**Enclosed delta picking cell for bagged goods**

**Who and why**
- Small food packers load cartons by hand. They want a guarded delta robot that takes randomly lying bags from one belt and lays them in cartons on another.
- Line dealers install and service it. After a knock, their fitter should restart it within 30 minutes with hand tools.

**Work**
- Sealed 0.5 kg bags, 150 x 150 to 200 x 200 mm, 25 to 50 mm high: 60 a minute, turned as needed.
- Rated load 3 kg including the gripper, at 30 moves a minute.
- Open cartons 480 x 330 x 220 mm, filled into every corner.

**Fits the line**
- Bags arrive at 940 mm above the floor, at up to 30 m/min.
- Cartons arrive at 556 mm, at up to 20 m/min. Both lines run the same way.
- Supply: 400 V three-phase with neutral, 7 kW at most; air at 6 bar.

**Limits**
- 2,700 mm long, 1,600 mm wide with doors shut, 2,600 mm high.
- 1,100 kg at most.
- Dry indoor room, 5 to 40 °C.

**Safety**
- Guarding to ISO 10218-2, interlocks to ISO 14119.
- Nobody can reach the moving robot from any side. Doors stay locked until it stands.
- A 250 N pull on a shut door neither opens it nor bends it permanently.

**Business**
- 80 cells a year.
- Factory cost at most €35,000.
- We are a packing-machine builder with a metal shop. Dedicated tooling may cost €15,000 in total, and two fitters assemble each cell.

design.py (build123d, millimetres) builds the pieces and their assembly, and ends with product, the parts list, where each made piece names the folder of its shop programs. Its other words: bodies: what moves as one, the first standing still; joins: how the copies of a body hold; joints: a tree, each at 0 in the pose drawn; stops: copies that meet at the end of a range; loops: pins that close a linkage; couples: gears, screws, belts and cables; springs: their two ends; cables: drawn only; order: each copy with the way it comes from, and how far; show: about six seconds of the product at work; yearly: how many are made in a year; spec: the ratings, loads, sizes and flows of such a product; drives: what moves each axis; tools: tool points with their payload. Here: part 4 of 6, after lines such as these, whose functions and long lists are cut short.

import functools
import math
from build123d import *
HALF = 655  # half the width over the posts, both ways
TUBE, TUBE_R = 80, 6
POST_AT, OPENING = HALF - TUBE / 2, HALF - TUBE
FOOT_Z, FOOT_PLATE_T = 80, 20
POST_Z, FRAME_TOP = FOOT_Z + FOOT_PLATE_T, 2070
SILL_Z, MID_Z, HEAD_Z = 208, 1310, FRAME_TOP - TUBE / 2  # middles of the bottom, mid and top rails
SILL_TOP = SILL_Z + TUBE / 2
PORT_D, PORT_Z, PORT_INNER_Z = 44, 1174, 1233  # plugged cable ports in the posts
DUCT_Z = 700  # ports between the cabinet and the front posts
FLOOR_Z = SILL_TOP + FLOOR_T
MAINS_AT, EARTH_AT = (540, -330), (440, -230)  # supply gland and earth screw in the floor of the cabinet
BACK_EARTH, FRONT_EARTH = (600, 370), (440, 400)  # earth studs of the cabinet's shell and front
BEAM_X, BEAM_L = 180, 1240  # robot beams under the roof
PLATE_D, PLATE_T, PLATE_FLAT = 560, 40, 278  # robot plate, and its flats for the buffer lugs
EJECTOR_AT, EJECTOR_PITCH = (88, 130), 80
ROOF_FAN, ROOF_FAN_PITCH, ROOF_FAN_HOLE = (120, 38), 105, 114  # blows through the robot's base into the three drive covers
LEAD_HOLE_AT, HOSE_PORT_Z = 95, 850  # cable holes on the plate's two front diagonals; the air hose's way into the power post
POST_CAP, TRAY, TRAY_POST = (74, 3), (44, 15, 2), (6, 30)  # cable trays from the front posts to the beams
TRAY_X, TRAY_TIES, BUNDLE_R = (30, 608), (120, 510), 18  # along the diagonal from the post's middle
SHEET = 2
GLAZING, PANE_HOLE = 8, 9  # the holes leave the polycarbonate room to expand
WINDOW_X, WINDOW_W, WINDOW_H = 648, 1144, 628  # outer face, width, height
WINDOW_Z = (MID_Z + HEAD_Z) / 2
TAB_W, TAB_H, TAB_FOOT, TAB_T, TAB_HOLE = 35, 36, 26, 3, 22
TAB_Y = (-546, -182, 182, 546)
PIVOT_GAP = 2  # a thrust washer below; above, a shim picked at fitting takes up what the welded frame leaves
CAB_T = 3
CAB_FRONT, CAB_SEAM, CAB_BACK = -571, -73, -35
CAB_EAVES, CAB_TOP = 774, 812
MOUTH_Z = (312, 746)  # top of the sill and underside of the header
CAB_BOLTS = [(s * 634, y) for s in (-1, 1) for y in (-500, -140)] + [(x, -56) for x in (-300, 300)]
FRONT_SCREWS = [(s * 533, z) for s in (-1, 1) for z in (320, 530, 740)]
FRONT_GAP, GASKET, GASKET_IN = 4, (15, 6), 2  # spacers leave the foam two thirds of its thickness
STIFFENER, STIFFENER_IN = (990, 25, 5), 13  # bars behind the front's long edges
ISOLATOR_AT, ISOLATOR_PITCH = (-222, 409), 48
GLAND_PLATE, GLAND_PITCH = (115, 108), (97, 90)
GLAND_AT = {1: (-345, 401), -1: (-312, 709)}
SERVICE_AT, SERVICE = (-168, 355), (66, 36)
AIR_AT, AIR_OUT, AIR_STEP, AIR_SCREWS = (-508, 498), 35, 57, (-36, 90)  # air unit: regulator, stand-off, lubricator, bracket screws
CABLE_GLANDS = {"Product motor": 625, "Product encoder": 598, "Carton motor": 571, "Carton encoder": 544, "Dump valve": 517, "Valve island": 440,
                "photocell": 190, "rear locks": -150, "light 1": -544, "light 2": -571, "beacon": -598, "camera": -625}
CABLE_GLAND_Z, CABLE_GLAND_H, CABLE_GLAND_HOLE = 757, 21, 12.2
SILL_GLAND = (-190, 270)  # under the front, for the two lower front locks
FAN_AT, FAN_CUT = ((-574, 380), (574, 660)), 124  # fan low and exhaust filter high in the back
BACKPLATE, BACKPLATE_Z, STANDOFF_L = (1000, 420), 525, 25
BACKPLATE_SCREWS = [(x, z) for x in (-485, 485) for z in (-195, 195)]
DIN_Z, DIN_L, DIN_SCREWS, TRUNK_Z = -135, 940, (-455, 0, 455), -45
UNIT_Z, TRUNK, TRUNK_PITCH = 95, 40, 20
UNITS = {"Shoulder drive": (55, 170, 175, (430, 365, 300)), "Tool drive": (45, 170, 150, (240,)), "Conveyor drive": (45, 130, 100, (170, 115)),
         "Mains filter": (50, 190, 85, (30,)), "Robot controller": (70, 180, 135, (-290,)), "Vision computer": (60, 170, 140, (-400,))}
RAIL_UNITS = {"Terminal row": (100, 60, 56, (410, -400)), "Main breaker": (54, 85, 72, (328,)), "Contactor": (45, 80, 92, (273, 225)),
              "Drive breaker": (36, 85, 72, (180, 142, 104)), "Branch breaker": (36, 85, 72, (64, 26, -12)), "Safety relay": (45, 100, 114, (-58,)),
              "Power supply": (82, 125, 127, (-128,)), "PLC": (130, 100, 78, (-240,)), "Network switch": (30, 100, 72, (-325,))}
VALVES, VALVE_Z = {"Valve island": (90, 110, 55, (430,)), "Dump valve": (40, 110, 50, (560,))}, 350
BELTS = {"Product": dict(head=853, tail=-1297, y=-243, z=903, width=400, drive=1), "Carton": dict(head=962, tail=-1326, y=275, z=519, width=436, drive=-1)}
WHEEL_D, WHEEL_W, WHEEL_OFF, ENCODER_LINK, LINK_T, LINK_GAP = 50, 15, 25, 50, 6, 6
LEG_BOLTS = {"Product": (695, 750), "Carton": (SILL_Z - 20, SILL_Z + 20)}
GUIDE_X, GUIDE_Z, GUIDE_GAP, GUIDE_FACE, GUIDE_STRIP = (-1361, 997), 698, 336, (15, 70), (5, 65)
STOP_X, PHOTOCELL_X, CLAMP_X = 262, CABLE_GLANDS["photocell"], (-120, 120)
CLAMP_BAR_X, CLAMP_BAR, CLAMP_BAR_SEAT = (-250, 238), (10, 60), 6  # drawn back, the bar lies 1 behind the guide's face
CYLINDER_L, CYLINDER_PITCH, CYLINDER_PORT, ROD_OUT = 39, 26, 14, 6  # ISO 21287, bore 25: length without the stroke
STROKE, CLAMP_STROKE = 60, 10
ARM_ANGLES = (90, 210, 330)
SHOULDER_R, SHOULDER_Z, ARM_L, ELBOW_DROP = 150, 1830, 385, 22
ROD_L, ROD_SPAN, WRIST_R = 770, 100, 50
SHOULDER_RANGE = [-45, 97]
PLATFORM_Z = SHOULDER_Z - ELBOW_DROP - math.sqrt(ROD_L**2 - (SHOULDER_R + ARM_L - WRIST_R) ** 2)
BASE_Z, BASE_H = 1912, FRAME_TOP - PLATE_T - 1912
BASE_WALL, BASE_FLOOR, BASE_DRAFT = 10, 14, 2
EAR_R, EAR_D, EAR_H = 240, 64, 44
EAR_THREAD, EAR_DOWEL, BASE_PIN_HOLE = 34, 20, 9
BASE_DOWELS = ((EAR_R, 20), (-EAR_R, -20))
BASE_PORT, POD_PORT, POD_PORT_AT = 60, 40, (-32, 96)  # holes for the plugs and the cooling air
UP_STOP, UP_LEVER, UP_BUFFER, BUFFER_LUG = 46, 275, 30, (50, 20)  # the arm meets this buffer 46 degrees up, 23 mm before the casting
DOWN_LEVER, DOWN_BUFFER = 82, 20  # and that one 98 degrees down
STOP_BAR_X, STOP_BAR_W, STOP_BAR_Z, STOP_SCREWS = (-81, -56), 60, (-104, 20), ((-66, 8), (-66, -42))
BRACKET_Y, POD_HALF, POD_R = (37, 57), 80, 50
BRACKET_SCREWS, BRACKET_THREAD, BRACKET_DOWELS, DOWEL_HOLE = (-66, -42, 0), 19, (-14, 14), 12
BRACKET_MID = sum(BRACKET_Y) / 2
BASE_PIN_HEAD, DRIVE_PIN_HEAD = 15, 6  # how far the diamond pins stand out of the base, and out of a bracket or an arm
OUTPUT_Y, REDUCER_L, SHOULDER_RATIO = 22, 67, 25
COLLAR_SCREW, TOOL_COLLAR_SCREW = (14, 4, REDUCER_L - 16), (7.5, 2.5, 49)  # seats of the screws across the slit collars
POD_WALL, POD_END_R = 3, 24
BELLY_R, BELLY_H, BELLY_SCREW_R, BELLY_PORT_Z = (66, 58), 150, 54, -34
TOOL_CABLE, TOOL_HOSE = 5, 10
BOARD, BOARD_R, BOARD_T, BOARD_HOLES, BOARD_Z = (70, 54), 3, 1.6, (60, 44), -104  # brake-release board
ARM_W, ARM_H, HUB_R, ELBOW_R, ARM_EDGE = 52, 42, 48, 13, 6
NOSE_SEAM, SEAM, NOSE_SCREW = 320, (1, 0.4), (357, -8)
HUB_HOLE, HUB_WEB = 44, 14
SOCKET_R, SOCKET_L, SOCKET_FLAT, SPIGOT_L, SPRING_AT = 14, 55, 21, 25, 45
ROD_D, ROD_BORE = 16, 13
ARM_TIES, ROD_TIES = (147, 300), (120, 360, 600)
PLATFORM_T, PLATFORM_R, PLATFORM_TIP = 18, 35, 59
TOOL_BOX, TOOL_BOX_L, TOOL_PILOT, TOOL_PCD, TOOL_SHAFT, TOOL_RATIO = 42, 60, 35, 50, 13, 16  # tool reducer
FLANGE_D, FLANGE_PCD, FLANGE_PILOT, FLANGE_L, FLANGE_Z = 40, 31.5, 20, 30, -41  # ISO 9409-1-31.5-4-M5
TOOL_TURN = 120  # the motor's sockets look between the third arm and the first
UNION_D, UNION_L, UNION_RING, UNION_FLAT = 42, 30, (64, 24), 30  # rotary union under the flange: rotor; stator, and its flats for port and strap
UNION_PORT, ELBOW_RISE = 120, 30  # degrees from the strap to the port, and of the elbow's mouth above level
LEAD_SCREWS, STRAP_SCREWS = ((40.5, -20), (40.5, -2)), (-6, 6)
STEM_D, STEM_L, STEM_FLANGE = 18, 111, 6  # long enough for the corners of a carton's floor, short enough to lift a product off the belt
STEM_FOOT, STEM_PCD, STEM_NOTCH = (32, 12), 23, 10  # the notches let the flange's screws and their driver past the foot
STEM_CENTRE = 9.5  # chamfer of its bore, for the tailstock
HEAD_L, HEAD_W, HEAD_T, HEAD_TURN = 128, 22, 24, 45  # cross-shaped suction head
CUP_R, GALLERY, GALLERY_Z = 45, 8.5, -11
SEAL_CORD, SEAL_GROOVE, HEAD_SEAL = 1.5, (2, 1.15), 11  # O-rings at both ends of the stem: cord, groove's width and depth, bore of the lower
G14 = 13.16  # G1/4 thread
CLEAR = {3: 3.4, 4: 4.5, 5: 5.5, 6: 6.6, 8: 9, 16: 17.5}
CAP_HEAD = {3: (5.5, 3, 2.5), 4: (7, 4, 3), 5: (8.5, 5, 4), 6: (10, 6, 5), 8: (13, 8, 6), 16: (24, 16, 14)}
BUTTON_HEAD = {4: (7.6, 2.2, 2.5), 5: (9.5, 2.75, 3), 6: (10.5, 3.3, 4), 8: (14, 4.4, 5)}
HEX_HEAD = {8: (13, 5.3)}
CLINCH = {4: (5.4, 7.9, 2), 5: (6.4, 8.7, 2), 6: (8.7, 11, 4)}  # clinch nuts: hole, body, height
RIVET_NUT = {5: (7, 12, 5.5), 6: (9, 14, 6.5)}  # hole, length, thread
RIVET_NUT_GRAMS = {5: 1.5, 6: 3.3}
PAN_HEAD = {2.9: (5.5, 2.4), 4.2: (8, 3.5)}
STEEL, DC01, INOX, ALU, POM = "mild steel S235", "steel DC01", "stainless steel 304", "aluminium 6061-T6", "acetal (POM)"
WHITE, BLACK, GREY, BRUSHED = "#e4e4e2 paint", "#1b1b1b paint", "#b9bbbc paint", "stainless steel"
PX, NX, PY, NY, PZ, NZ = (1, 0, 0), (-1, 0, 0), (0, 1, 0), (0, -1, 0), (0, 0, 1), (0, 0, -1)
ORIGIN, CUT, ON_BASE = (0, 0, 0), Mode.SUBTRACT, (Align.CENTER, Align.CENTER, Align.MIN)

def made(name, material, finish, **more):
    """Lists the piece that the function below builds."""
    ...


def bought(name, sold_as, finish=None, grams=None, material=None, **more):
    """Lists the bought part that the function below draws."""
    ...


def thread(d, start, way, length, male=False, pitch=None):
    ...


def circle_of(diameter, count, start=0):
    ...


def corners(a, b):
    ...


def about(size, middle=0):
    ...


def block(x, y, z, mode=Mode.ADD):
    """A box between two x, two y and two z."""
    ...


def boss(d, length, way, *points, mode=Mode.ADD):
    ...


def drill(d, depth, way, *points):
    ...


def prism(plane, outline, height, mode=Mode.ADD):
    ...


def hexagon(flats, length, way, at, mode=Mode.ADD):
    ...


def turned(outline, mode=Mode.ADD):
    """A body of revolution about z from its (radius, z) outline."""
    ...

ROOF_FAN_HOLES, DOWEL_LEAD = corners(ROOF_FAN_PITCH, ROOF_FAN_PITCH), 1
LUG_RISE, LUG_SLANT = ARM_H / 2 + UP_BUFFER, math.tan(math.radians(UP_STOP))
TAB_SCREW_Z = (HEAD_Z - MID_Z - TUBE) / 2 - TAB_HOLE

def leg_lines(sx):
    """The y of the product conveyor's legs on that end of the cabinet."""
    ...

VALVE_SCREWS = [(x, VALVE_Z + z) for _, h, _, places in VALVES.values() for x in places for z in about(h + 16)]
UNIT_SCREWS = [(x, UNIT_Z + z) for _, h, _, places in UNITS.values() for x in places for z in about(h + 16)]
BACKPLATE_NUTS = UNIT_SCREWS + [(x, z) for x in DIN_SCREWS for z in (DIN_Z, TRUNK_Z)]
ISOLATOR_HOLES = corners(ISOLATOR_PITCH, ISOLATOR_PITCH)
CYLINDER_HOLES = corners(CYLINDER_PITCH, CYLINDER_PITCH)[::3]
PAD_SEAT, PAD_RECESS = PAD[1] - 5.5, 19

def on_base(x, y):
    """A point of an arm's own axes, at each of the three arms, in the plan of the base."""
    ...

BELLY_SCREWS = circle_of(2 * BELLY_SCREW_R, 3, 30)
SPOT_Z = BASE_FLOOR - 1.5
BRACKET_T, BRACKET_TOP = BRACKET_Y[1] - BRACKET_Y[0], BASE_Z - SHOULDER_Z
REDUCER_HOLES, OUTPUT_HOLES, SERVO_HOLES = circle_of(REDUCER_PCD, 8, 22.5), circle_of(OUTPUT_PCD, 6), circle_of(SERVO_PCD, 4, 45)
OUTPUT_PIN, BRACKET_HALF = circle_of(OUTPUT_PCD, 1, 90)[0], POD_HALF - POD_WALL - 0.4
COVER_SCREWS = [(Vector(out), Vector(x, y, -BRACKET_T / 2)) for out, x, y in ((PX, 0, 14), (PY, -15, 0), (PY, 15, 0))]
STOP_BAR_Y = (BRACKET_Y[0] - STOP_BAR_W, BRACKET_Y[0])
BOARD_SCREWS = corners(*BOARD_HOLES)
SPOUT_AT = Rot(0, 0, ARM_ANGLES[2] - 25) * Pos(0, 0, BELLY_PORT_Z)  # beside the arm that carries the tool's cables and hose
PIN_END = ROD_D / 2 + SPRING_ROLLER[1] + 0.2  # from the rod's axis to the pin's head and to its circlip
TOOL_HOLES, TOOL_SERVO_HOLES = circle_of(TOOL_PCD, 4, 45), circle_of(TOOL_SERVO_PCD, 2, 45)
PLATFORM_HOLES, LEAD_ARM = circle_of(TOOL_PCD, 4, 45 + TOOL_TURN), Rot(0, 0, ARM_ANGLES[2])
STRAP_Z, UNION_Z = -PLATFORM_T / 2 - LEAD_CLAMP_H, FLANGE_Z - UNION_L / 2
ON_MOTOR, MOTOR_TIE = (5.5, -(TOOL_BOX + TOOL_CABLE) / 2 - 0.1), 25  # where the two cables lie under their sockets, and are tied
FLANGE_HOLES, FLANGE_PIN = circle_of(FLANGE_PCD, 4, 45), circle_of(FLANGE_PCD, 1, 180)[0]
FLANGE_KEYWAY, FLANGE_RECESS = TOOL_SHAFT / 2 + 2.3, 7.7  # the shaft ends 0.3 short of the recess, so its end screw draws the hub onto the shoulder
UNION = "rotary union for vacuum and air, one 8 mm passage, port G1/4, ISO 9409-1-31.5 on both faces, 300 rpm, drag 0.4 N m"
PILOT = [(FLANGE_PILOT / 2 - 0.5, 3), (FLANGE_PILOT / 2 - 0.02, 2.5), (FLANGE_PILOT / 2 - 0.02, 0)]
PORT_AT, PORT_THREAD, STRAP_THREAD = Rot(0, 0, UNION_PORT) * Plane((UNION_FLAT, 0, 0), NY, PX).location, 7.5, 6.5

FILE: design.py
@bought("Union rotor", UNION, "aluminium", 95, "aluminium")
def make_union_rotor():
    """The stem's screws pass through it; the vacuum goes in at its side and out at its lower pilot"""
    r, collar, bore, seal = UNION_D / 2, (UNION_L - UNION_RING[1]) / 2 - 0.05, FLANGE_PILOT / 2, SEAL_GROOVE[1] - UNION_L
    with BuildPart() as part:
        turned([(0, 3), *PILOT, (r + 2, 0), (r + 2, -collar), (r, -collar), (r, collar - UNION_L), (r + 2, collar - UNION_L), (r + 2, -UNION_L),
                (bore + SEAL_GROOVE[0], -UNION_L), (bore + SEAL_GROOVE[0], seal), (bore, seal), (bore, 3.5 - UNION_L), (0, 3.5 - UNION_L)])
        drill(GALLERY, (UNION_L + GALLERY) / 2, PZ, (0, 0, -UNION_L))
        drill(8, r, PX, (0, 0, -UNION_L / 2))
        drill(CLEAR[5], UNION_L, NZ, *[(x, y, 0) for x, y in FLANGE_HOLES])
        drill(5.1, 6, NZ, (*FLANGE_PIN, 0))
        boss(5, 5, NZ, (*FLANGE_PIN, -UNION_L))
    return part.part


@bought("Union stator", UNION, "aluminium", 120, "aluminium",
        threads=[thread(G14, PORT_AT.position, -PORT_AT.position.normalized(), PORT_THREAD)] + [thread(4, (UNION_FLAT, y, 0), NX, STRAP_THREAD) for y in STRAP_SCREWS])
def make_union_stator():
    (d, length), inward = UNION_RING, -PORT_AT.position.normalized()
    with BuildPart() as part:
        Cylinder(d / 2, length)
        Cylinder(UNION_D / 2 + 0.03, length, mode=CUT)
        Cylinder(UNION_D / 2 + 2, 12, mode=CUT)
        with PolarLocations(UNION_FLAT, 2, 0, 2 * UNION_PORT):
            Box(d, d, length, align=(Align.MIN, Align.CENTER, Align.CENTER), mode=CUT)
        drill(G14, PORT_THREAD, inward, PORT_AT.position)
        drill(GALLERY, UNION_FLAT, inward, PORT_AT.position)
        drill(4, STRAP_THREAD, NX, *[(UNION_FLAT, y, 0) for y in STRAP_SCREWS])
    return part.part


def o_ring(bore):
    with BuildPart() as part:
        Torus((bore + SEAL_CORD) / 2, SEAL_CORD / 2)
    return part.part


for piece, size in (("Union O-ring", FLANGE_PILOT), ("Head O-ring", HEAD_SEAL)):
    bought(piece, f"ORING {size}x{SEAL_CORD}", "black rubber", material="rubber NBR")(functools.partial(o_ring, size))

FOOT_TOP, STEM_SCREWS = STEM_FOOT[1] - STEM_L, circle_of(STEM_PCD, 4, 45)
STEM = [(GALLERY / 2, 3), *PILOT, (FLANGE_D / 2 + 1, 0), (FLANGE_D / 2 + 1, -STEM_FLANGE),
        (STEM_D / 2, -STEM_FLANGE), (STEM_D / 2, FOOT_TOP), (STEM_FOOT[0] / 2, FOOT_TOP), (STEM_FOOT[0] / 2, 0.5 - STEM_L), (STEM_FOOT[0] / 2 - 0.5, -STEM_L),
        (STEM_CENTRE / 2, -STEM_L), (GALLERY / 2, (STEM_CENTRE - GALLERY) / 2 - STEM_L)]
HEAD_AT = Rot(0, 0, HEAD_TURN)


@made("Tool stem", ALU, "aluminium")
def make_tool_stem():
    """The vacuum runs down its bore"""
    with BuildPart() as part:
        turned(STEM)
        drill(CLEAR[5], STEM_FLANGE, NZ, *[(x, y, 0) for x, y in FLANGE_HOLES])
        drill(5.1, STEM_FLANGE, NZ, (*FLANGE_PIN, 0))
        drill(STEM_NOTCH, STEM_FOOT[1], PZ, *[(x, y, -STEM_L) for x, y in FLANGE_HOLES])
        drill(4, STEM_FOOT[1], PZ, *[(HEAD_AT * Pos(x, y, -STEM_L)).position for x, y in STEM_SCREWS])
    return part.part


CUPS = circle_of(2 * CUP_R, 4)
GALLERIES = [(-Vector(out), Vector(out) * HEAD_L / 2 + Vector(0, 0, GALLERY_Z)) for out in (PX, NX, PY, NY)]
PLUG_L, PLUG_THREAD, PORT_CORE, CUP_THREAD, HEAD_SEAT = 8, 11, 11.8, 10.5, 4.5


def head_outline():
    with BuildSketch() as plan:
        Rectangle(HEAD_L, HEAD_W)
        Rectangle(HEAD_W, HEAD_L)
        fillet(plan.vertices().filter_by(lambda v: math.hypot(v.X, v.Y) < HEAD_W), 9)
        fillet(plan.vertices().filter_by(lambda v: math.hypot(v.X, v.Y) > HEAD_L / 2), 3)
    return plan.sketch


@made("Suction head", ALU, "aluminium")
def make_suction_head():
    """Two plugged galleries cross, and join the stem's bore to the four cups below"""
    with BuildPart() as part:
        extrude(head_outline(), HEAD_T, NZ)
        for way, mouth in GALLERIES:
            drill(10, PLUG_THREAD, way, mouth)
        for way, mouth in GALLERIES[::2]:
            drill(GALLERY, HEAD_L, way, mouth)
        drill(G14, CUP_THREAD, PZ, *[(x, y, -HEAD_T) for x, y in CUPS])
        drill(PORT_CORE, HEAD_T + GALLERY_Z, PZ, *[(x, y, -HEAD_T) for x, y in CUPS])
        drill(GALLERY, -GALLERY_Z, NZ, ORIGIN)
        with BuildSketch():
            Circle(HEAD_SEAL / 2 + SEAL_GROOVE[0])
            Circle(HEAD_SEAL / 2, mode=CUT)
        extrude(amount=-SEAL_GROOVE[1], mode=CUT)
        drill(CLEAR[4], HEAD_T, NZ, *[(x, y, 0) for x, y in STEM_SCREWS])
        drill(8, HEAD_SEAT, PZ, *[(x, y, -HEAD_T) for x, y in STEM_SCREWS])
    return part.part


CUP, CUP_H, RESTRICTOR = "bellows suction cup 60 mm, 1.5 folds, silicone, 95 N, on a G1/4 male fitting with a 2 mm flow restrictor", 49, 2


@bought("Cup fitting", CUP, "nickel", 25, "brass", threads=[thread(G14, ORIGIN, PZ, 9.5, True)])
def make_cup_fitting():
    with BuildPart() as part:
        boss(G14, 9.5, PZ, ORIGIN)
        hexagon(17, 6, NZ, ORIGIN)
        boss(12, 15, NZ, ORIGIN)
        drill(6, 22, PZ, (0, 0, -15))
        drill(RESTRICTOR, 9.5, PZ, ORIGIN)
    return part.part


@bought("Suction cup", CUP, "#e8e8e4 rubber", 19, "silicone", flexible=True)
def make_suction_cup():
    outside = [(9.2, -6), (9.2, -15), (27.6, -24.5), (27.6, -26.5), (16.4, -36), (30, -CUP_H)]
    with BuildPart() as part:
        turned(outside + [(r - 3.2, z) for r, z in reversed(outside)])
    return part.part


FITTING_D, FITTING_H, FITTING_L, FITTING_BORE = 18, 16.5, 27, 7


@bought("Hose fitting", "push-in elbow G1/4, 10 mm tube, swivelling, 10 bar", "nickel", 30, "brass", threads=[thread(G14, ORIGIN, NZ, 7, True)])
def make_hose_fitting():  # its mouth looks along x
    corner = (0, 0, FITTING_H)
    with BuildPart() as part:
        hexagon(16, 5.5, PZ, ORIGIN)
        boss(G14, 7, NZ, ORIGIN)
        boss(FITTING_D + 0.4, FITTING_H + FITTING_D / 2 - 5, PZ, (0, 0, 5.5))
        boss(FITTING_D, FITTING_L - 3, PX, corner)
        boss(TOOL_HOSE + 4, FITTING_L, PX, corner)
        drill(FITTING_BORE + 0.4, FITTING_H + 7 + FITTING_BORE / 2, PZ, (0, 0, -7))
        drill(FITTING_BORE, FITTING_L, PX, corner)
        drill(TOOL_HOSE, 21, NX, (FITTING_L, 0, FITTING_H))
    return part.part


# ================================================================ Standard screws and pins

def shank(d, length):
    tip = min(0.12 * d, 0.6)
    return [(0, -length), (d / 2 - tip, -length), (d / 2, tip - length), (d / 2, 0)]


def cap_screw(d, length):
    head, height, key = CAP_HEAD[d]
    with BuildPart() as part:
        turned(shank(d, length) + [(head / 2, 0), (head / 2, 0.9 * height), (0.45 * head, height), (0, height)])
        hexagon(key, 0.55 * height, NZ, (0, 0, height), CUT)
    return part.part


def button_screw(d, length):
    head, height, key = BUTTON_HEAD[d]
    with BuildPart() as part:
        turned(shank(d, length) + [(head / 2, 0), (head / 2, 0.15 * height), (0.45 * head, 0.4 * height), (0.6 * key, height), (0, height)])
        hexagon(key, 0.6 * height, NZ, (0, 0, height), CUT)
    return part.part


def hex_bolt(d, length):
    with BuildPart() as part:
        turned(shank(d, length) + [(0, 0)])
        hexagon(*HEX_HEAD[d], PZ, ORIGIN)
    return part.part


def tapping_screw(d, length):
    head, height = PAN_HEAD[d]
    with BuildPart() as part:
        turned([(0, -length), (0.1 * d, -length), (d / 2, 0.8 * d - length), (d / 2, 0), (head / 2, 0), (head / 2, 0.58 * height), (0.325 * head, height), (0, height)])
        block(about(d), about(d / 5), (height / 2, height), CUT)
        block(about(d / 5), about(d), (height / 2, height), CUT)
    return part.part


def set_screw(d, length):
    with BuildPart() as part:
        turned(shank(d, length) + [(0, 0)])
        hexagon(d / 2, 0.39 * length, NZ, ORIGIN, CUT)
    return part.part


def dowel(d, length):
    with BuildPart() as part:
        Cylinder(d / 2, length, align=ON_BASE)
        chamfer(part.edges().filter_by(GeomType.CIRCLE), min(0.1 * d, 0.6))
    return part.part


def diamond_pin(d, seat, head):
    """The seat is pressed into a reamed hole, and the head slips into another with 0.02 of play. Its two lands lie on y, across the line to the round pin or spigot."""
    tight, loose, end = d / 2 + 0.006, d / 2 - 0.01, seat + head
    with BuildPart() as part:
        turned([(0, 0), (d / 2 - 0.6, 0), (tight, 0.6), (tight, seat), (loose, seat), (loose, end - 0.3 * d), (0.42 * d, end), (0, end)])
        for s in (-1, 1):
            prism(Plane.XY.offset(seat), [(s * x * d, y * d) for x, y in ((0.35, 0), (0.06, 0.6), (0.6, 0.6), (0.6, -0.6), (0.06, -0.6))], head, CUT)
    return part.part


@bought("Diamond pin", "locating pin 10 m6 x 35, hardened and ground, head relieved to a diamond and tapered", "steel", 17, "steel")
def make_diamond_pin():
    return diamond_pin(10, EAR_DOWEL, BASE_PIN_HEAD)


@bought("Small diamond pin", "locating pin 6 p6 x 18, hardened and ground, head relieved to a diamond and tapered", "steel", 3.3, "steel")
def make_small_diamond_pin():
    return diamond_pin(6, DOWEL_HOLE, DRIVE_PIN_HEAD)


def nut(d, flats, height):
    with BuildPart() as part:
        hexagon(flats, height, PZ, ORIGIN)
        drill(d, height, PZ, ORIGIN)
    return part.part


bought("Nut M4", "ISO4032 M4")(functools.partial(nut, 4, 7, 3.2))
bought("Nut M6", "ISO4032 M6")(functools.partial(nut, 6, 10, 5.2))


def clinch_nut(d):
    hole, body, height = CLINCH[d]
    with BuildPart() as part:
        turned([(d / 2, -0.9), (hole / 2, -0.9), (hole / 2, 0), (body / 2, 0), (body / 2, height), (d / 2, height)])
    return part.part


def rivet_nut(d):
    hole, length, threaded = RIVET_NUT[d]
    with BuildPart() as part:
        boss(hole, length, NZ, ORIGIN)
        drill(d + 1, length - threaded, NZ, ORIGIN)
        drill(d, length, NZ, ORIGIN)
    return part.part


for size in CLINCH:
    bought(f"Clinch nut M{size}", f"CLINCH M{size}")(functools.partial(clinch_nut, size))
for size, (_, whole, threaded) in RIVET_NUT.items():
    bought(f"Rivet nut M{size}", f"blind rivet nut M{size}, knurled, flush head, sheet 0.5-3, stainless", BRUSHED, RIVET_NUT_GRAMS[size], "stainless steel",
           threads=[thread(size, (0, 0, -whole), PZ, threaded)])(functools.partial(rivet_nut, size))


@bought("Earth stud", "STUD M6x15")
def make_earth_stud():
    with BuildPart() as part:
        turned([(0, 0), (3, 0), (3, 14.4), (2.4, 15), (0, 15)])
    return part.part


# Sold as, grams, bore, outside, thickness
WASHERS = {"Large washer M4": ("large washer ISO7093 M4, 12 x 1", 0.8, 4.3, 12, 1), "Shaft washer": ("large washer M4, 16 x 1.2", 1.8, 4.3, 16, 1.2),
           "Washer M8": ("ISO7089 M8", 1.8, 8.4, 16, 1.6), "Thrust washer": ("ISO7089 M10", 3.6, 10.5, 20, PIVOT_GAP),
           "Shim washer": ("shim washer DIN 988 10 x 16 x 1.7", 1.6, 10.1, 16, 1.7), "Spacer": ("steel spacer M6, 14 x 6", 5.7, 6.4, 14, LINK_GAP),
           "Large washer M5": ("large washer ISO7093 M5, 15 x 1", 1.2, 5.3, 15, 1), "Large washer M6": ("large washer ISO7093 M6, 18 x 1.6", 2.8, 6.4, 18, 1.6),
           "Thick washer M6": ("heavy washer DIN 7349 M6, 17 x 3", 4.6, 6.4, 17, 3),
           "Front spacer": ("steel spacer M6, 14 x 4", 3.8, 6.4, 14, FRONT_GAP), "Toothed washer M6": ("toothed lock washer DIN 6798 A 6.4", 0.4, 6.4, 11, 0.7)}


def washer(bore, outside, thickness):
    with BuildPart() as part:
        boss(outside, thickness, PZ, ORIGIN)
        drill(bore, thickness, PZ, ORIGIN)
    return part.part


for piece, (sold_as, grams, *sizes) in WASHERS.items():
    bought(piece, sold_as, "zinc steel", grams, "steel")(functools.partial(washer, *sizes))

STANDARDS = {"Cap screw": ("ISO4762 M", cap_screw), "Button screw": ("ISO7380 M", button_screw), "Set screw": ("ISO4026 M", set_screw),
             "Tapping screw": ("TAPPING ", tapping_screw), "Dowel": ("ISO2338 ", dowel), "Hex bolt": ("ISO4017 M", hex_bolt)}


def standard(kind, d, length):
    """Lists a standard screw or pin, and gives its name."""
    norm, maker = STANDARDS[kind]
    name = f"{kind} {norm.split(' ')[1]}{d}x{length}"
    bought(name, f"{norm}{d}x{length}")(functools.partial(maker, d, length))
    return name


# ================================================================ Where each copy stands, what holds it and how it goes in

PLACES, BODIES, JOINS, ORDER = {}, {"frame": []}, [], []
JOINTS, STOPS, LOOPS, COUPLES, SPRINGS, DRIVES = [], [], [], [], [], []
HOME = Location()


def facing(origin, normal, up=PZ):
    """The place whose z is the normal and whose y is up."""
    across = Vector(up).cross(Vector(normal))
    return Plane(origin, across if across.length > 1e-6 else PX, normal).location


def point(where, *p):
    return list((where * Pos(*p)).position)


def way(where, v):
    return list(Vector(point(where, *v)) - where.position)


def place(piece, where, body="frame"):
    PLACES.setdefault(piece, []).append(where)
    name = f"{piece}-{len(PLACES[piece])}"
    BODIES.setdefault(body, []).append(name)
    return name


def put(steps, names, where=HOME, side=PZ, travel=60, **more):
    """One step of assembly: the copies come from that side of the place."""
    names = [names] if isinstance(names, str) else list(names)
    steps.append({"put": names, **(more or ({"from": way(where, side), "travel": travel} if steps else {}))})
    return names


def fit(steps, piece, where, side=PZ, travel=60, body="frame"):
    return put(steps, place(piece, where, body), where, side, travel)[0]


def put_group(steps, name, group, **how):
    steps.append({"group": name, "steps": group})
    if len(steps) == 1:
        steps.append({"put": ["@" + name]})
    else:
        put(steps, "@" + name, **how)


def fasten(steps, kind, d, length, where, side, points, body="frame", out=0, then=(), on=None):
    """Screws that bear at the points of the place, each on a washer if one is named, and look to that side. They come from so far out, and before that by the further moves."""
    layers = [(on, 0)] * bool(on) + [(standard(kind, d, length), WASHERS[on][-1] if on else 0)]
    for piece, lift in layers:
        names = [place(piece, where * facing(p, side) * Pos(0, 0, lift), body) for p in points]
        if then:
            put(steps, names, path=[way(where, Vector(side) * (out or length + 10)), *map(list, then)])
        else:
            put(steps, names, where, side, out or length + 10)


def join(how, first, *others):
    JOINS.extend([first, other, how] for other in others)


def press_nuts(steps, sheet, d, where, side, points, out=200, then=()):
    """Clinch nuts, on the face of the sheet that looks to that side."""
    nuts = [place(f"Clinch nut M{d}", where * facing(p, side)) for p in points]
    join("press", sheet, *put(steps, nuts, path=[way(where, Vector(side) * out), *map(list, then)]))


def rivet_nuts(steps, tube, d, side, points):
    join("crimp", tube, *put(steps, [place(f"Rivet nut M{d}", facing(p, side)) for p in points], side=side))


def earth_stud(steps, sheet, at, t):
    """A stud pressed through the sheet from z = 0, with its lug, toothed washer and nut on a bare patch of the other face."""
    join("press", sheet, fit(steps, "Earth stud", at, NZ))
    for piece, z in (("Earth lug", t), ("Toothed washer M6", t + 1), ("Nut M6", t + 1 + WASHERS["Toothed washer M6"][-1])):
        fit(steps, piece, at * Pos(0, 0, z))


def hinge(name, on, moves, where, axis=PZ, **more):
    JOINTS.append({"name": name, "type": "hinge", "on": on, "moves": moves, "at": point(where, 0, 0, 0), "axis": way(where, axis), **more})


SIDES, ENDS = (HOME, Rot(0, 0, 180)), (Rot(0, 0, 90), Rot(0, 0, -90))
FLIP = Rot(0, 180, 0)
ARMS = [Rot(0, 0, a) * Pos(SHOULDER_R, 0, SHOULDER_Z) for a in ARM_ANGLES]
LUGS = [at * Rot(0, -UP_STOP, 0) * Pos(0, 0, LUG_RISE) for at in ARMS]
TRAYS = {sx: Pos(sx * POST_AT, -POST_AT, FRAME_TOP) * Rot(0, 0, 90 + 45 * sx) for sx in (-1, 1)}  # x from each front post to the robot


def build_frame():
    """The welded frame (MIG fillets all round), coated as one, on its feet."""
    names = {(-1, -1): "Operator post", (1, -1): "Power post", (1, 1): "Outfeed post", (-1, 1): "Infeed post"}
    posts = {c: place(piece, Pos(c[0] * POST_AT, c[1] * POST_AT, POST_Z)) for c, piece in names.items()}
    sills = {s: place("Door rail", side * Pos(0, -POST_AT, SILL_Z)) for s, side in zip((-1, 1), SIDES)}
    legs = {1: place("Leg rail", ENDS[0] * Pos(0, -POST_AT, SILL_Z)), -1: place("Leg rail", ENDS[0] * Pos(0, POST_AT, SILL_Z) * Rot(180, 0, 0))}
    for name, side in ((posts[-1, -1], PZ), (sills[-1], PX), (posts[1, -1], PX), (legs[1], PY), (legs[-1], PY), (posts[1, 1], PY), (posts[-1, 1], PY), (sills[1], PY)):
        put(ORDER, name, side=side, travel=100)
    bearer = fit(ORDER, "Cross rail", Pos(0, CAB_BOLTS[-1][1], SILL_Z), NZ, 200)
    join("weld", bearer, *legs.values())
    join("weld", fit(ORDER, "Floor plate", Pos(0, 0, SILL_TOP), PZ, 1900), bearer, *legs.values())
    heads = []
    for s, side in zip((-1, 1), SIDES):
        heads.append(fit(ORDER, "Door rail", side * Pos(0, -POST_AT, HEAD_Z) * FLIP, NY, 100))
        for rail in (sills[s], heads[-1]):
            join("weld", rail, posts[-1, s], posts[1, s])
    for s, end in zip((1, -1), ENDS):
        mid, head = fit(ORDER, "Cross rail", end * Pos(0, -POST_AT, MID_Z), NY, 100), fit(ORDER, "Roof rail", end * Pos(0, -POST_AT, HEAD_Z), NY, 100)
        for rail in (legs[s], mid, head):
            join("weld", rail, posts[s, -1], posts[s, 1])
        for rail, z, up in ((mid, MID_Z + TUBE / 2, PZ), (head, HEAD_Z - TUBE / 2, NZ)):
            seats = [end * facing((y, -WINDOW_X - TAB_T, z), PY, up) for y in TAB_Y]
            tabs = put(ORDER, [place("Window tab", seat) for seat in seats], end, NY)
            join("weld", rail, *tabs)
            for tab, seat in zip(tabs, seats):
                press_nuts(ORDER, tab, 5, seat, NZ, [(0, TAB_HOLE, 0)], 60)
    mount = []  # welded first, and milled as one
    plate = fit(mount, "Robot plate", Pos(0, 0, FRAME_TOP - PLATE_T))
    beams = put(mount, [place("Robot beam", Pos(x, 0, FRAME_TOP + TUBE / 2) * Rot(0, 0, 90)) for x in about(2 * BEAM_X)])
    join("weld", plate, *beams, *[fit(mount, "Buffer lug", at, PX) for at in LUGS])
    put_group(ORDER, "robot mount", mount, travel=200)
    for beam in beams:
        join("weld", beam, *heads)
    caps = {sx: Pos(at.position) for sx, at in TRAYS.items()}
    for (sx, at), beam in zip(TRAYS.items(), beams):
        cap, stand = fit(ORDER, "Post cap", caps[sx]), fit(ORDER, "Tray post", at * Pos(TRAY_X[0], 0, POST_CAP[1]))
        join("weld", cap, posts[sx, -1], stand)
        join("weld", fit(ORDER, "Cable tray", at * Pos(0, 0, TUBE)), stand, beam)
    for c in posts:
        join("weld", posts[c], fit(ORDER, "Foot plate", Pos(c[0] * POST_AT, c[1] * POST_AT, FOOT_Z), NZ))
    put(ORDER, [place("Levelling foot", Pos(x, y)) for x, y in corners(2 * POST_AT, 2 * POST_AT)], side=NZ, travel=80)
    for sx, sy in list(posts)[1:]:
        join("snap", posts[sx, sy], fit(ORDER, "Port plug", facing((sx * HALF, sy * POST_AT, PORT_Z), (sx, 0, 0))))
    plug = place("Port plug", facing((POST_AT, OPENING, PORT_INNER_Z), NY))
    put(ORDER, plug, path=[[0, -40, 0], [100, 0, 0]])
    join("snap", posts[1, 1], plug)
    join("snap", posts[1, -1], fit(ORDER, "Post grommet", facing((POST_AT, -OPENING, HOSE_PORT_Z), PY)))
    for n, sx in enumerate(TRAYS, 1):
        join("snap", f"Post cap-{n}", fit(ORDER, "Cap grommet", caps[sx] * Pos(0, 0, POST_CAP[1])))
        join("snap", plate, fit(ORDER, "Plate grommet", Pos(sx * LEAD_HOLE_AT, -LEAD_HOLE_AT, FRAME_TOP), travel=140))
    for end in ENDS:
        pane = end * facing((0, -WINDOW_X, WINDOW_Z), PY)
        put(ORDER, place("Window", pane), path=[way(pane, (0, 0, 100)), way(pane, (1400, 0, 0))])
        fasten(ORDER, "Button screw", 5, 14, pane, PZ, [(y, s * TAB_SCREW_Z, GLAZING) for y in TAB_Y for s in (-1, 1)], out=100, then=[(0, -1400, 0)], on="Large washer M5")


BACKPLATE_AT = facing((0, CAB_BACK - CAB_T - STANDOFF_L, BACKPLATE_Z), NY)

def build_cabinet():
    shell, ends = [], {}
    back = fit(shell, "Cabinet back", HOME)
    press_nuts(shell, back, 6, HOME, PY, [(x, CAB_BACK, BACKPLATE_Z + z) for x, z in BACKPLATE_SCREWS])
    press_nuts(shell, back, 6, HOME, PX, [(CAB_T - HALF, leg_lines(-1)[1], z) for z in LEG_BOLTS["Product"]], 30, [(0, -60, 0)])
    press_nuts(shell, back, 5, HOME, NY, [(x, CAB_BACK - CAB_T, z) for x, z in VALVE_SCREWS])
    earth_stud(shell, back, facing((BACK_EARTH[0], CAB_BACK, BACK_EARTH[1]), NY), CAB_T)
    for sx, piece in ((1, "Cabinet drive end"), (-1, "Cabinet hood end")):
        wall, inner, inward, (gy, gz) = [], sx * (HALF - CAB_T), (-sx, 0, 0), GLAND_AT[sx]
        ends[sx] = fit(wall, piece, HOME)
        press_nuts(wall, ends[sx], 6, HOME, PY, [(x, CAB_FRONT + CAB_T, z) for x, z in FRONT_SCREWS if x * sx > 0], 600)
        press_nuts(wall, ends[sx], 6, HOME, inward, [(inner, leg_lines(sx)[0], z) for z in LEG_BOLTS["Product"]])
        press_nuts(wall, ends[sx], 4, HOME, inward, [(inner, gy + y, gz + z) for y, z in corners(*GLAND_PITCH)])
        if sx > 0:
            press_nuts(wall, ends[sx], 5, HOME, inward, [(inner, AIR_AT[0] + y, AIR_AT[1] + 18) for y in AIR_SCREWS])
        put_group(shell, piece.lower(), wall, side=(sx, 0, 0), travel=200)
    sill, header = put(shell, [place("Cabinet sill", HOME), place("Cabinet header", HOME)], side=NY)
    lid = fit(shell, "Cabinet lid", Pos(0, 0, CAB_TOP))
    # all seams are welded tight and their corner reliefs filled, and the shell stands on a bead of sealant; drawn without both
    join("weld", back, lid, *ends.values())
    join("weld", lid, header, *ends.values())
    for end in ends.values():
        join("weld", end, sill, header)
    put_group(ORDER, "cabinet", shell, side=PX, travel=1400)
    for sx in (-1, 1):
        fasten(ORDER, "Cap screw", 5, 8, HOME, PZ, [(x, y, FLOOR_Z + CAB_T) for x, y in CAB_BOLTS if x * sx > 0], out=90, then=[(-sx * 150, 0, 0), (0, -700, 0)])
        bush = place("Duct grommet", facing((sx * POST_AT, CAB_FRONT + CAB_T, DUCT_Z), PY))
        join("snap", "Power post-1" if sx > 0 else "Operator post-1", *put(ORDER, bush, path=[[0, 50, 0], [-sx * 150, 0, 0], [0, -300, 0]]))
    put(ORDER, place("Earth lug", Pos(*EARTH_AT, FLOOR_Z)), path=[[0, 0, 90], [0, -600, 0]])
    fasten(ORDER, "Cap screw", 6, 8, HOME, PZ, [(*EARTH_AT, FLOOR_Z + 1)], out=90, then=[(0, -600, 0)], on="Toothed washer M6")
    gland = place("Mains gland", facing((*MAINS_AT, SILL_TOP), NZ))
    put(ORDER, gland, side=NZ, travel=150)
    put(ORDER, place("Gland nut", Pos(*MAINS_AT, FLOOR_Z)), path=[[0, 0, 90], [-100, 0, 0], [0, -500, 0]])
    put(ORDER, [place("Cable gland", facing((x, CAB_BACK, CABLE_GLAND_Z), PY)) for x in CABLE_GLANDS.values()], side=PY)
    for sx in (-1, 1):
        nuts = [place("Cable gland nut", facing((x, CAB_BACK - CAB_T, CABLE_GLAND_Z), NY)) for x in CABLE_GLANDS.values() if x * sx > 0]
        put(ORDER, nuts, path=[[0, -150, 0], [-sx * 150, 0, -150], [0, -600, 0]])
    at = facing((SILL_GLAND[0], CAB_FRONT, SILL_GLAND[1]), NY)
    fit(ORDER, "Cable gland", at)
    put(ORDER, place("Cable gland nut", at * Pos(0, 0, -CAB_T) * FLIP), path=[[0, 60, 0], [0, 0, 150], [0, -300, 0]])
    put(ORDER, [place("Standoff", BACKPLATE_AT * Pos(x, z, -STANDOFF_L)) for x, z in BACKPLATE_SCREWS], side=NY, travel=700)
    panel, face = [], BACKPLATE_AT * Pos(0, 0, CAB_T)
    press_nuts(panel, fit(panel, "Backplate", BACKPLATE_AT), 5, BACKPLATE_AT, NZ, [(x, z, 0) for x, z in BACKPLATE_NUTS])
    rail = fit(panel, "DIN rail", face * Pos(0, DIN_Z))
    fasten(panel, "Button screw", 5, 8, face, PZ, [(x, DIN_Z, 1) for x in DIN_SCREWS])
    fit(panel, "Wiring duct", face * Pos(0, TRUNK_Z))
    fasten(panel, "Button screw", 5, 8, face, PZ, [(x, TRUNK_Z, 2) for x in DIN_SCREWS])
    put(panel, [place(unit, face * Pos(x, UNIT_Z)) for unit, size in UNITS.items() for x in size[3]], face)
    fasten(panel, "Button screw", 5, 8, face, PZ, [(x, z, 3) for x, z in UNIT_SCREWS])
    join("snap", rail, *put(panel, [place(unit, face * Pos(x, DIN_Z)) for unit, size in RAIL_UNITS.items() for x in size[3]], face, travel=200))
    put_group(ORDER, "backplate", panel, side=NY, travel=700)
    fasten(ORDER, "Button screw", 6, 12, face, PZ, [(x, z, 0) for x, z in BACKPLATE_SCREWS])
    for piece, (x, z) in zip(("Filter fan", "Exhaust filter"), FAN_AT):
        join("snap", back, fit(ORDER, piece, facing((x, CAB_BACK, z), PY), travel=100))
    put(ORDER, [place(valve, facing((size[3][0], CAB_BACK, VALVE_Z), PY)) for valve, size in VALVES.items()], side=PY)
    fasten(ORDER, "Button screw", 5, 8, HOME, PY, [(x, CAB_BACK + 3, z) for x, z in VALVE_SCREWS])
    join("snap", ends[-1], fit(ORDER, "Service port", facing((-HALF, *SERVICE_AT), NX)))
    for sx, piece in ((1, "Gland plate"), (-1, "Dark gland plate")):
        at = facing((sx * HALF, *GLAND_AT[sx]), (sx, 0, 0))
        fit(ORDER, piece, at)
        fasten(ORDER, "Button screw", 4, 8, at, PZ, [(x, y, SHEET) for x, y in corners(*GLAND_PITCH)])
    at = facing((HALF, *ISOLATOR_AT), PX)
    put(ORDER, place("Isolator body", at), path=[[-200, 0, 0], [0, -600, 0]])
    switch = put(ORDER, [place("Isolator plate", at), place("Isolator handle", at, "isolator")], at)
    hinge("isolator", "frame", "isolator", at, range=[0, 90], holds_by=switch)
    fasten(ORDER, "Button screw", 4, 16, at, PZ, [(x, y, 5) for x, y in ISOLATOR_HOLES])
    at = Pos(HALF, *AIR_AT) * Rot(0, 0, 90)
    axis = at * Pos(0, -AIR_OUT)
    put(ORDER, [place("Air unit", at), place("Regulator knob", axis * Pos(0, 0, 27)), place("Small knob", axis * Pos(AIR_STEP, 0, 17)), place("Small knob", axis * Pos(0, 0, -102) * FLIP),
                place("Air bowl", axis * Pos(0, 0, -26)), place("Air bowl", axis * Pos(AIR_STEP, 0, -26)), place("Air gauge", axis * facing((0, -22, 0), NY)),
                place("Air inlet", axis * facing((-22, 0, 0), NX)), place("Air outlet", axis * facing((AIR_STEP + 22, 0, 0), PX))], side=PX)
    fasten(ORDER, "Button screw", 5, 8, at, NY, [(x, -3, 18) for x in AIR_SCREWS])
    front, y = [], CAB_FRONT - FRONT_GAP
    panel = fit(front, "Cabinet front", Pos(0, y))
    join("weld", panel, *put(front, [place("Front stiffener", Pos(0, y, z)) for z in (MOUTH_Z[0] + STIFFENER_IN, MOUTH_Z[1] - STIFFENER_IN)], side=PY))
    earth_stud(front, panel, facing((FRONT_EARTH[0], y - SHEET, FRONT_EARTH[1]), PY), SHEET)
    join("glue", panel, *put(front, [place("Front gasket", Pos(0, y))] + [place("Front spacer", facing((x, y, z), PY)) for x, z in FRONT_SCREWS], side=PY))
    put_group(ORDER, "cabinet front", front, side=NY, travel=150)
    fasten(ORDER, "Button screw", 6, 16, HOME, NY, [(x, y - SHEET, z) for x, z in FRONT_SCREWS])


BASE_AT, PLATFORM_AT = Pos(0, 0, BASE_Z), Pos(0, 0, PLATFORM_Z)
GEARBOX_AT, LEADS_AT = PLATFORM_AT * Rot(0, 0, TOOL_TURN) * Pos(0, 0, PLATFORM_T / 2), PLATFORM_AT * LEAD_ARM
FITTING_AT = LEADS_AT * Pos(0, 0, UNION_Z) * PORT_AT * Rot(0, 0, -ELBOW_RISE)


def elbow(s):
    return Vector(ARM_L, s * ROD_SPAN / 2, -ELBOW_DROP)


def wrist(s):
    return Vector(WRIST_R - SHOULDER_R, s * ROD_SPAN / 2, PLATFORM_Z - SHOULDER_Z)


def drive_place(at):
    return at * facing((0, BRACKET_Y[1], 0), PY, NZ)


def build_shoulder(steps, n, at):
    """One drive on its bracket, then the lower stop and the arm."""
    arm, rotor, unit = f"arm {n}", f"rotor {n}", []
    bracket, drive, side = at * facing((0, BRACKET_Y[0], 0), NY), drive_place(at), at * facing(ORIGIN, NY)
    servo = drive * Pos(0, 0, REDUCER_L)
    holder = fit(unit, "Drive bracket", bracket)
    pins = zip((standard("Dowel", 6, 16), "Small diamond pin"), BRACKET_DOWELS, (8, DOWEL_HOLE))
    join("press", holder, *put(unit, [place(pin, at * Pos(x, BRACKET_MID, BRACKET_TOP - depth)) for pin, x, depth in pins]))
    _, output, sun = put(unit, [place("Reducer housing", drive), place("Reducer output", drive, arm), place("Reducer input", drive, rotor)], drive)
    fasten(unit, "Cap screw", 5, 25, drive, PZ, [(x, y, 10) for x, y in REDUCER_HOLES])
    motor = put(unit, [place("Servo stator", servo), place("Servo rotor", servo, rotor), place("Servo brake", servo), place("Servo encoder", servo)], drive)
    fasten(unit, "Cap screw", 6, 20, servo, PZ, [(x, y, 8) for x, y in SERVO_HOLES], out=160)
    fasten(unit, "Cap screw", 4, 14, drive, PY, [COLLAR_SCREW], rotor, out=100)
    join("clamp", sun, motor[1])
    fit(unit, "Stop bar", at, NY)
    fasten(unit, "Cap screw", 8, 80, at, NY, [(x, STOP_BAR_Y[0], z) for x, z in STOP_SCREWS], on="Washer M8")
    fit(unit, "Down buffer", at * facing((STOP_BAR_X[1], 0, -DOWN_LEVER), NX), NZ)
    pinned = []  # the pin is pressed into the arm on the bench, and only slips into the reducer's flange, so that its bearings take no press force
    link = fit(pinned, "Upper arm", side, body=arm)
    join("press", link, fit(pinned, "Small diamond pin", side * Plane((*OUTPUT_PIN, DOWEL_HOLE - OUTPUT_Y), (*OUTPUT_PIN, 0), NZ).location, body=arm))
    put_group(unit, f"upper arm {n}", pinned, where=side)
    fasten(unit, "Cap screw", 6, 25, side, PZ, [(x, y, HUB_WEB - OUTPUT_Y) for x, y in OUTPUT_HOLES], arm)
    for s in (-1, 1):
        fit(unit, "Ball stud", at * facing(elbow(s), (0, s, 0)), body=arm)
        fasten(unit, "Button screw", 4, 8, side, (0, 0, s), [(*NOSE_SCREW, s * ARM_W / 2)], arm)
    put_group(steps, f"shoulder {n}", unit, side=NZ, travel=250)
    fasten(steps, "Cap screw", 8, 30, at, PZ, [(x, BRACKET_MID, BRACKET_TOP + SPOT_Z) for x in BRACKET_SCREWS])
    hinge(f"shoulder {n}", "frame", arm, at, PY, range=SHOULDER_RANGE)
    hinge(f"shoulder motor {n}", "frame", rotor, at, PY)
    COUPLES.append({"follows": f"shoulder motor {n}", "drive": f"shoulder {n}", "ratio": SHOULDER_RATIO, "between": [sun, output], "unit": True})
    DRIVES.append({"joint": f"shoulder {n}", "by": motor[:2], "rated": 74, "peak": 200, "speed": 720, "brake": True})  # the drive limits the peak to the reducer's


def build_platform():
    """The platform with the tool's drive, flange, rotary union, stem and suction head."""
    steps, gearbox = [], GEARBOX_AT
    servo, flange = gearbox * Pos(0, 0, TOOL_BOX_L), PLATFORM_AT * Pos(0, 0, FLANGE_Z)
    stem, strap = flange * Pos(0, 0, -UNION_L), LEADS_AT * Pos(0, 0, STRAP_Z)
    head = stem * Pos(0, 0, -STEM_L) * HEAD_AT
    fit(steps, "Platform", PLATFORM_AT, body="platform")
    for at in ARMS:
        for s in (-1, 1):
            fit(steps, "Ball stud", at * facing(wrist(s), (0, s, 0)), body="platform")
    _, output, sun = put(steps, [place("Tool reducer", gearbox, "platform"), place("Tool reducer output", Pos(gearbox.position), "tool"), place("Tool reducer input", gearbox, "tool rotor")])
    fasten(steps, "Cap screw", 4, 25, PLATFORM_AT, NZ, [(x, y, -PLATFORM_T / 2) for x, y in PLATFORM_HOLES], "platform")
    motor = put(steps, [place("Tool stator", servo, "platform"), place("Tool rotor", servo, "tool rotor")])
    fasten(steps, "Cap screw", 4, 12, servo, PZ, [(x, y, 5) for x, y in TOOL_SERVO_HOLES], "platform", out=100)
    fasten(steps, "Cap screw", 3, 10, gearbox, PY, [TOOL_COLLAR_SCREW], "tool rotor", out=80)
    join("clamp", sun, motor[1])
    hub = fit(steps, "Tool flange", flange, NZ, body="tool")
    fasten(steps, "Button screw", 4, 10, flange, NZ, [(0, 0, FLANGE_RECESS)], "tool", on="Shaft washer")
    join("press", hub, fit(steps, standard("Dowel", 5, 14), flange * Pos(*FLANGE_PIN, -5), NZ, body="tool"))
    put(steps, [place("Union rotor", flange, "tool"), place("Union stator", LEADS_AT * Pos(0, 0, UNION_Z), "platform")], side=NZ)
    fit(steps, "Hose fitting", FITTING_AT, travel=40, body="platform")
    for piece in ("Lead clamp", "Torque strap"):
        fit(steps, piece, strap, PX, body="platform")
    fasten(steps, "Cap screw", 4, 30, strap, NZ, [(x, y, -SHEET) for x, y in LEAD_SCREWS], "platform")
    fasten(steps, "Button screw", 4, 8, LEADS_AT, PX, [(UNION_FLAT + SHEET, y, UNION_Z) for y in STRAP_SCREWS], "platform")
    fit(steps, "Union O-ring", stem * Pos(0, 0, SEAL_GROOVE[1] / 2), NZ, body="tool")
    fit(steps, "Tool stem", stem, NZ, body="tool")
    fasten(steps, "Cap screw", 5, 45, stem, NZ, [(x, y, -STEM_FLANGE) for x, y in FLANGE_HOLES], "tool", out=STEM_L + 50)
    fit(steps, "Head O-ring", head * Pos(0, 0, -SEAL_GROOVE[1] / 2), NZ, body="tool")
    fit(steps, "Suction head", head, NZ, body="tool")
    fasten(steps, "Cap screw", 4, 30, head, NZ, [(x, y, HEAD_SEAT - HEAD_T) for x, y in STEM_SCREWS], "tool")
    for inward, mouth in GALLERIES:  # plugs, set in thread sealant
        fasten(steps, "Set screw", 10, PLUG_L, head, -inward, [mouth], "tool")
    for x, y in CUPS:
        put(steps, [place(piece, head * Pos(x, y, -HEAD_T), "tool") for piece in ("Cup fitting", "Suction cup")], side=NZ)
    hinge("tool", "platform", "tool", PLATFORM_AT, range=[-180, 180])
    hinge("tool motor", "platform", "tool rotor", PLATFORM_AT)
    COUPLES.append({"follows": "tool motor", "drive": "tool", "ratio": TOOL_RATIO, "between": [sun, output], "unit": True})
    DRIVES.append({"joint": "tool", "by": motor, "rated": 4.8, "peak": 14, "speed": 1100})
    return steps


def rod_name(n, s):
    return f"rod {n}{'a' if s < 0 else 'b'}"


def socket_places(at, s):
    return [at * facing(a, (b - a).normalized(), (0, s, 0)) for a, b in ((elbow(s), wrist(s)), (wrist(s), elbow(s)))]


LEAD_ROD = socket_places(ARMS[2], -1)[0]  # the rod that carries the tool's cables and hose


def build_rod(n, at, s):
    """A tube with a socket bonded into each end, in a jig that sets its length."""
    steps, body, ends = [], rod_name(n, s), socket_places(at, s)
    tube = fit(steps, "Rod tube", ends[0], body=body)
    for end in ends:
        socket = fit(steps, "Socket", end, NZ, body=body)
        join("glue", tube, socket)
        join("press", socket, fit(steps, "Liner", end * facing(ORIGIN, PY), NZ, body=body))
        pin = end * facing((0, 0, SPRING_AT), PX)
        fit(steps, "Spring roller", pin * Pos(0, 0, ROD_D / 2 + 0.1), body=body)
        stud = fit(steps, "Spring pin", pin, body=body)
        join("press", socket, stud)
        fit(steps, "Spring roller", pin * FLIP * Pos(0, 0, ROD_D / 2 + 0.1), body=body)
        join("snap", stud, fit(steps, "Circlip", pin * Pos(0, 0, -PIN_END), NZ, body=body))
    aside = way(at, (0, s * 60, 0))
    put_group(ORDER, body, steps, path=[aside, (0, -1400 if aside[1] < -1 else 1400, 0)])  # through the front or rear doorway, and sideways onto its balls
    JOINTS.append({"name": body.replace("rod", "elbow"), "type": "ball", "on": f"arm {n}", "moves": body, "at": point(at, *elbow(s)), "axis": way(at, PY),
                   "range": {"tilt": [-60, 60], "lean": [-45, 45], "turn": [-105, 40]}})
    if (n, s) == (1, -1):
        JOINTS.append({"name": "wrist 1a", "type": "ball", "on": body, "moves": "platform", "at": point(at, *wrist(s)), "axis": way(at, PY),
                       "range": {"tilt": [-45, 45], "lean": [-45, 45], "turn": [-45, 45]}})
    else:
        LOOPS.append({"between": [body, "platform"], "type": "ball", "at": point(at, *wrist(s)), "axis": way(at, PY)})


def build_robot():
    steps = []
    base = fit(steps, "Robot base", BASE_AT)
    pins = [place(pin, BASE_AT * Plane((x, y, BASE_H - EAR_DOWEL), (x, y, 0), PZ).location) for pin, (x, y) in zip((standard("Dowel", 10, 35), "Diamond pin"), BASE_DOWELS)]
    join("press", base, *put(steps, pins))
    join("snap", base, *put(steps, [place("Base grommet", BASE_AT * Pos(x, y, BASE_FLOOR)) for x, y in on_base(*POD_PORT_AT)], travel=140))
    belly, bottom = [], BASE_AT * Pos(0, 0, -BELLY_H)
    cover = fit(belly, "Centre cover", BASE_AT)
    join("press", cover, fit(belly, "Lead insert", BASE_AT * SPOUT_AT, PX))
    fit(belly, "Release button", bottom * FLIP)
    fit(belly, "Release nut", bottom * Pos(0, 0, POD_WALL), travel=160)
    fit(belly, "Brake board", BASE_AT * Pos(0, 0, BOARD_Z), travel=120)
    fasten(belly, "Tapping screw", 2.9, 9.5, BASE_AT, PZ, [(x, y, BOARD_Z + BOARD_T) for x, y in BOARD_SCREWS])
    put_group(steps, "centre cover", belly, side=NZ, travel=60)
    fasten(steps, "Tapping screw", 4.2, 25, BASE_AT, PZ, [(x, y, SPOT_Z) for x, y in BELLY_SCREWS])
    for n, at in enumerate(ARMS, 1):
        build_shoulder(steps, n, at)
    for at in LUGS:
        fit(ORDER, "Buffer", at * Pos(UP_LEVER, 0), NZ)
    put_group(ORDER, "robot", steps, path=[[0, 0, -150], [0, -1400, 0]])
    fasten(ORDER, "Cap screw", 16, 70, HOME, PZ, [(x, y, FRAME_TOP) for x, y in circle_of(2 * EAR_R, 6)])
    for drive in map(drive_place, ARMS):  # the leads are plugged in and the arms zeroed first
        fit(ORDER, "Drive cover", drive, travel=230)
        for out, seat in COVER_SCREWS:
            fasten(ORDER, "Button screw", 4, 12, drive, out, [seat + out * (POD_HALF + 0.17)], then=[(0, 0, -250), (0, -1400, 0)], on="Large washer M4")
    fit(ORDER, "Drive fan", Pos(0, 0, FRAME_TOP), travel=100)
    fasten(ORDER, "Cap screw", 4, 45, HOME, PZ, [(x, y, FRAME_TOP + ROOF_FAN[1]) for x, y in ROOF_FAN_HOLES])
    fit(ORDER, "Ejector", Pos(*EJECTOR_AT, FRAME_TOP), travel=100)
    fasten(ORDER, "Cap screw", 5, 14, HOME, PZ, [(x, EJECTOR_AT[1], FRAME_TOP + 5) for x in about(EJECTOR_PITCH, EJECTOR_AT[0])])
    for n, at in enumerate(ARMS, 1):
        for s in (-1, 1):
            build_rod(n, at, s)
            if (n, s) == (1, -1):
                put_group(ORDER, "platform", build_platform(), path=[way(at, (0, 150, 0)), [0, -1000, 0]])
        for a, b in zip(socket_places(at, -1), socket_places(at, 1)):
            across = Vector(point(b, 0, 0, 0)) - a.position
            for s in (-1, 1):
                out = Vector(way(a, (s, 0, 0)))
                hook = Vector(point(a, s * (PIN_END + ROD_D / 2) / 2, 0, SPRING_AT))
                spring = fit(ORDER, "Rod spring", facing(hook, across.normalized(), out), PY, 12, rod_name(n, -1))
                SPRINGS.append({"copy": spring, "from": [rod_name(n, -1), list(hook)], "to": [rod_name(n, 1), list(hook + across)]})
    join("tie", "Upper arm-3", *put(ORDER, [place("Arm tie", ARMS[2] * facing((x, 0, 0), PX), "arm 3") for x in ARM_TIES], in_place="tied"))
    join("tie", "Rod tube-5", *put(ORDER, [place("Rod tie", LEAD_ROD * Pos(0, 0, z), rod_name(3, -1)) for z in ROD_TIES], in_place="tied"))
    join("tie", "Tool stator-1", *put(ORDER, place("Motor tie", GEARBOX_AT * Pos(0, 0, TOOL_BOX_L + MOTOR_TIE), "platform"), in_place="tied"))
    for n, at in enumerate(TRAYS.values(), 1):
        join("tie", f"Cable tray-{n}", *put(ORDER, [place("Tray tie", at * facing((x, 0, TUBE), PX)) for x in TRAY_TIES], in_place="tied"))


STATION_Y = BELTS["Carton"]["y"] - GUIDE_GAP / 2 - GUIDE_FACE[0] - GUIDE_STRIP[0]  # the back of the near guide


def on_station(x):
    return facing((x, STATION_Y, GUIDE_Z), PY)


def fit_cylinders(steps, piece, body, places, stroke):
    """The cylinders that move one body, side by side behind the near guide."""
    units = []
    for at in map(on_station, places):
        units.append(put(steps, [place(f"{piece} body", at), place(f"{piece} rod", at, body)], at, NZ))
        fasten(steps, "Button screw", 5, 12, at, PZ, [(u, v, GUIDE_STRIP[0]) for u, v in CYLINDER_HOLES], out=40)
    JOINTS.append({"name": body, "type": "slide", "on": "frame", "moves": body, "at": [sum(places) / len(places), STATION_Y, GUIDE_Z], "axis": list(PY), "range": [0, stroke]})
    STOPS.extend({"joint": body, "at": end, "between": units[0]} for end in (0, stroke))
    DRIVES.append({"joint": body, "by": units[0], "rated": 70 * len(units), "peak": 74 * len(units), "speed": 200})  # at 1.5 bar, which a carton's end wall bears


def build_station(steps):
    """Sees, stops and clamps a carton. It is set with the near guide, and pushes at the far guide's height."""
    fit(steps, "Photocell", on_station(PHOTOCELL_X), NZ)
    fit(steps, "Photocell nut", on_station(PHOTOCELL_X) * Pos(0, 0, GUIDE_STRIP[0]))
    fit_cylinders(steps, "Cylinder", "carton stop", [STOP_X], STROKE)
    fit(steps, "Carton pad", on_station(STOP_X) * Pos(0, 0, ROD_OUT), body="carton stop")
    fasten(steps, "Button screw", 6, 20, on_station(STOP_X), PZ, [(0, 0, ROD_OUT + PAD_SEAT)], "carton stop", on="Large washer M6")
    fit_cylinders(steps, "Clamp cylinder", "carton clamp", CLAMP_X, CLAMP_STROKE)
    put(steps, [place("Thick washer M6", on_station(x) * Pos(0, 0, ROD_OUT), "carton clamp") for x in CLAMP_X], side=PY)
    bar = Pos(0, STATION_Y + ROD_OUT + WASHERS["Thick washer M6"][-1], GUIDE_Z)
    fit(steps, "Clamp bar", bar, PY, body="carton clamp")
    fasten(steps, "Button screw", 6, 20, bar, PY, [(x, CLAMP_BAR_SEAT, 0) for x in CLAMP_X], "carton clamp")
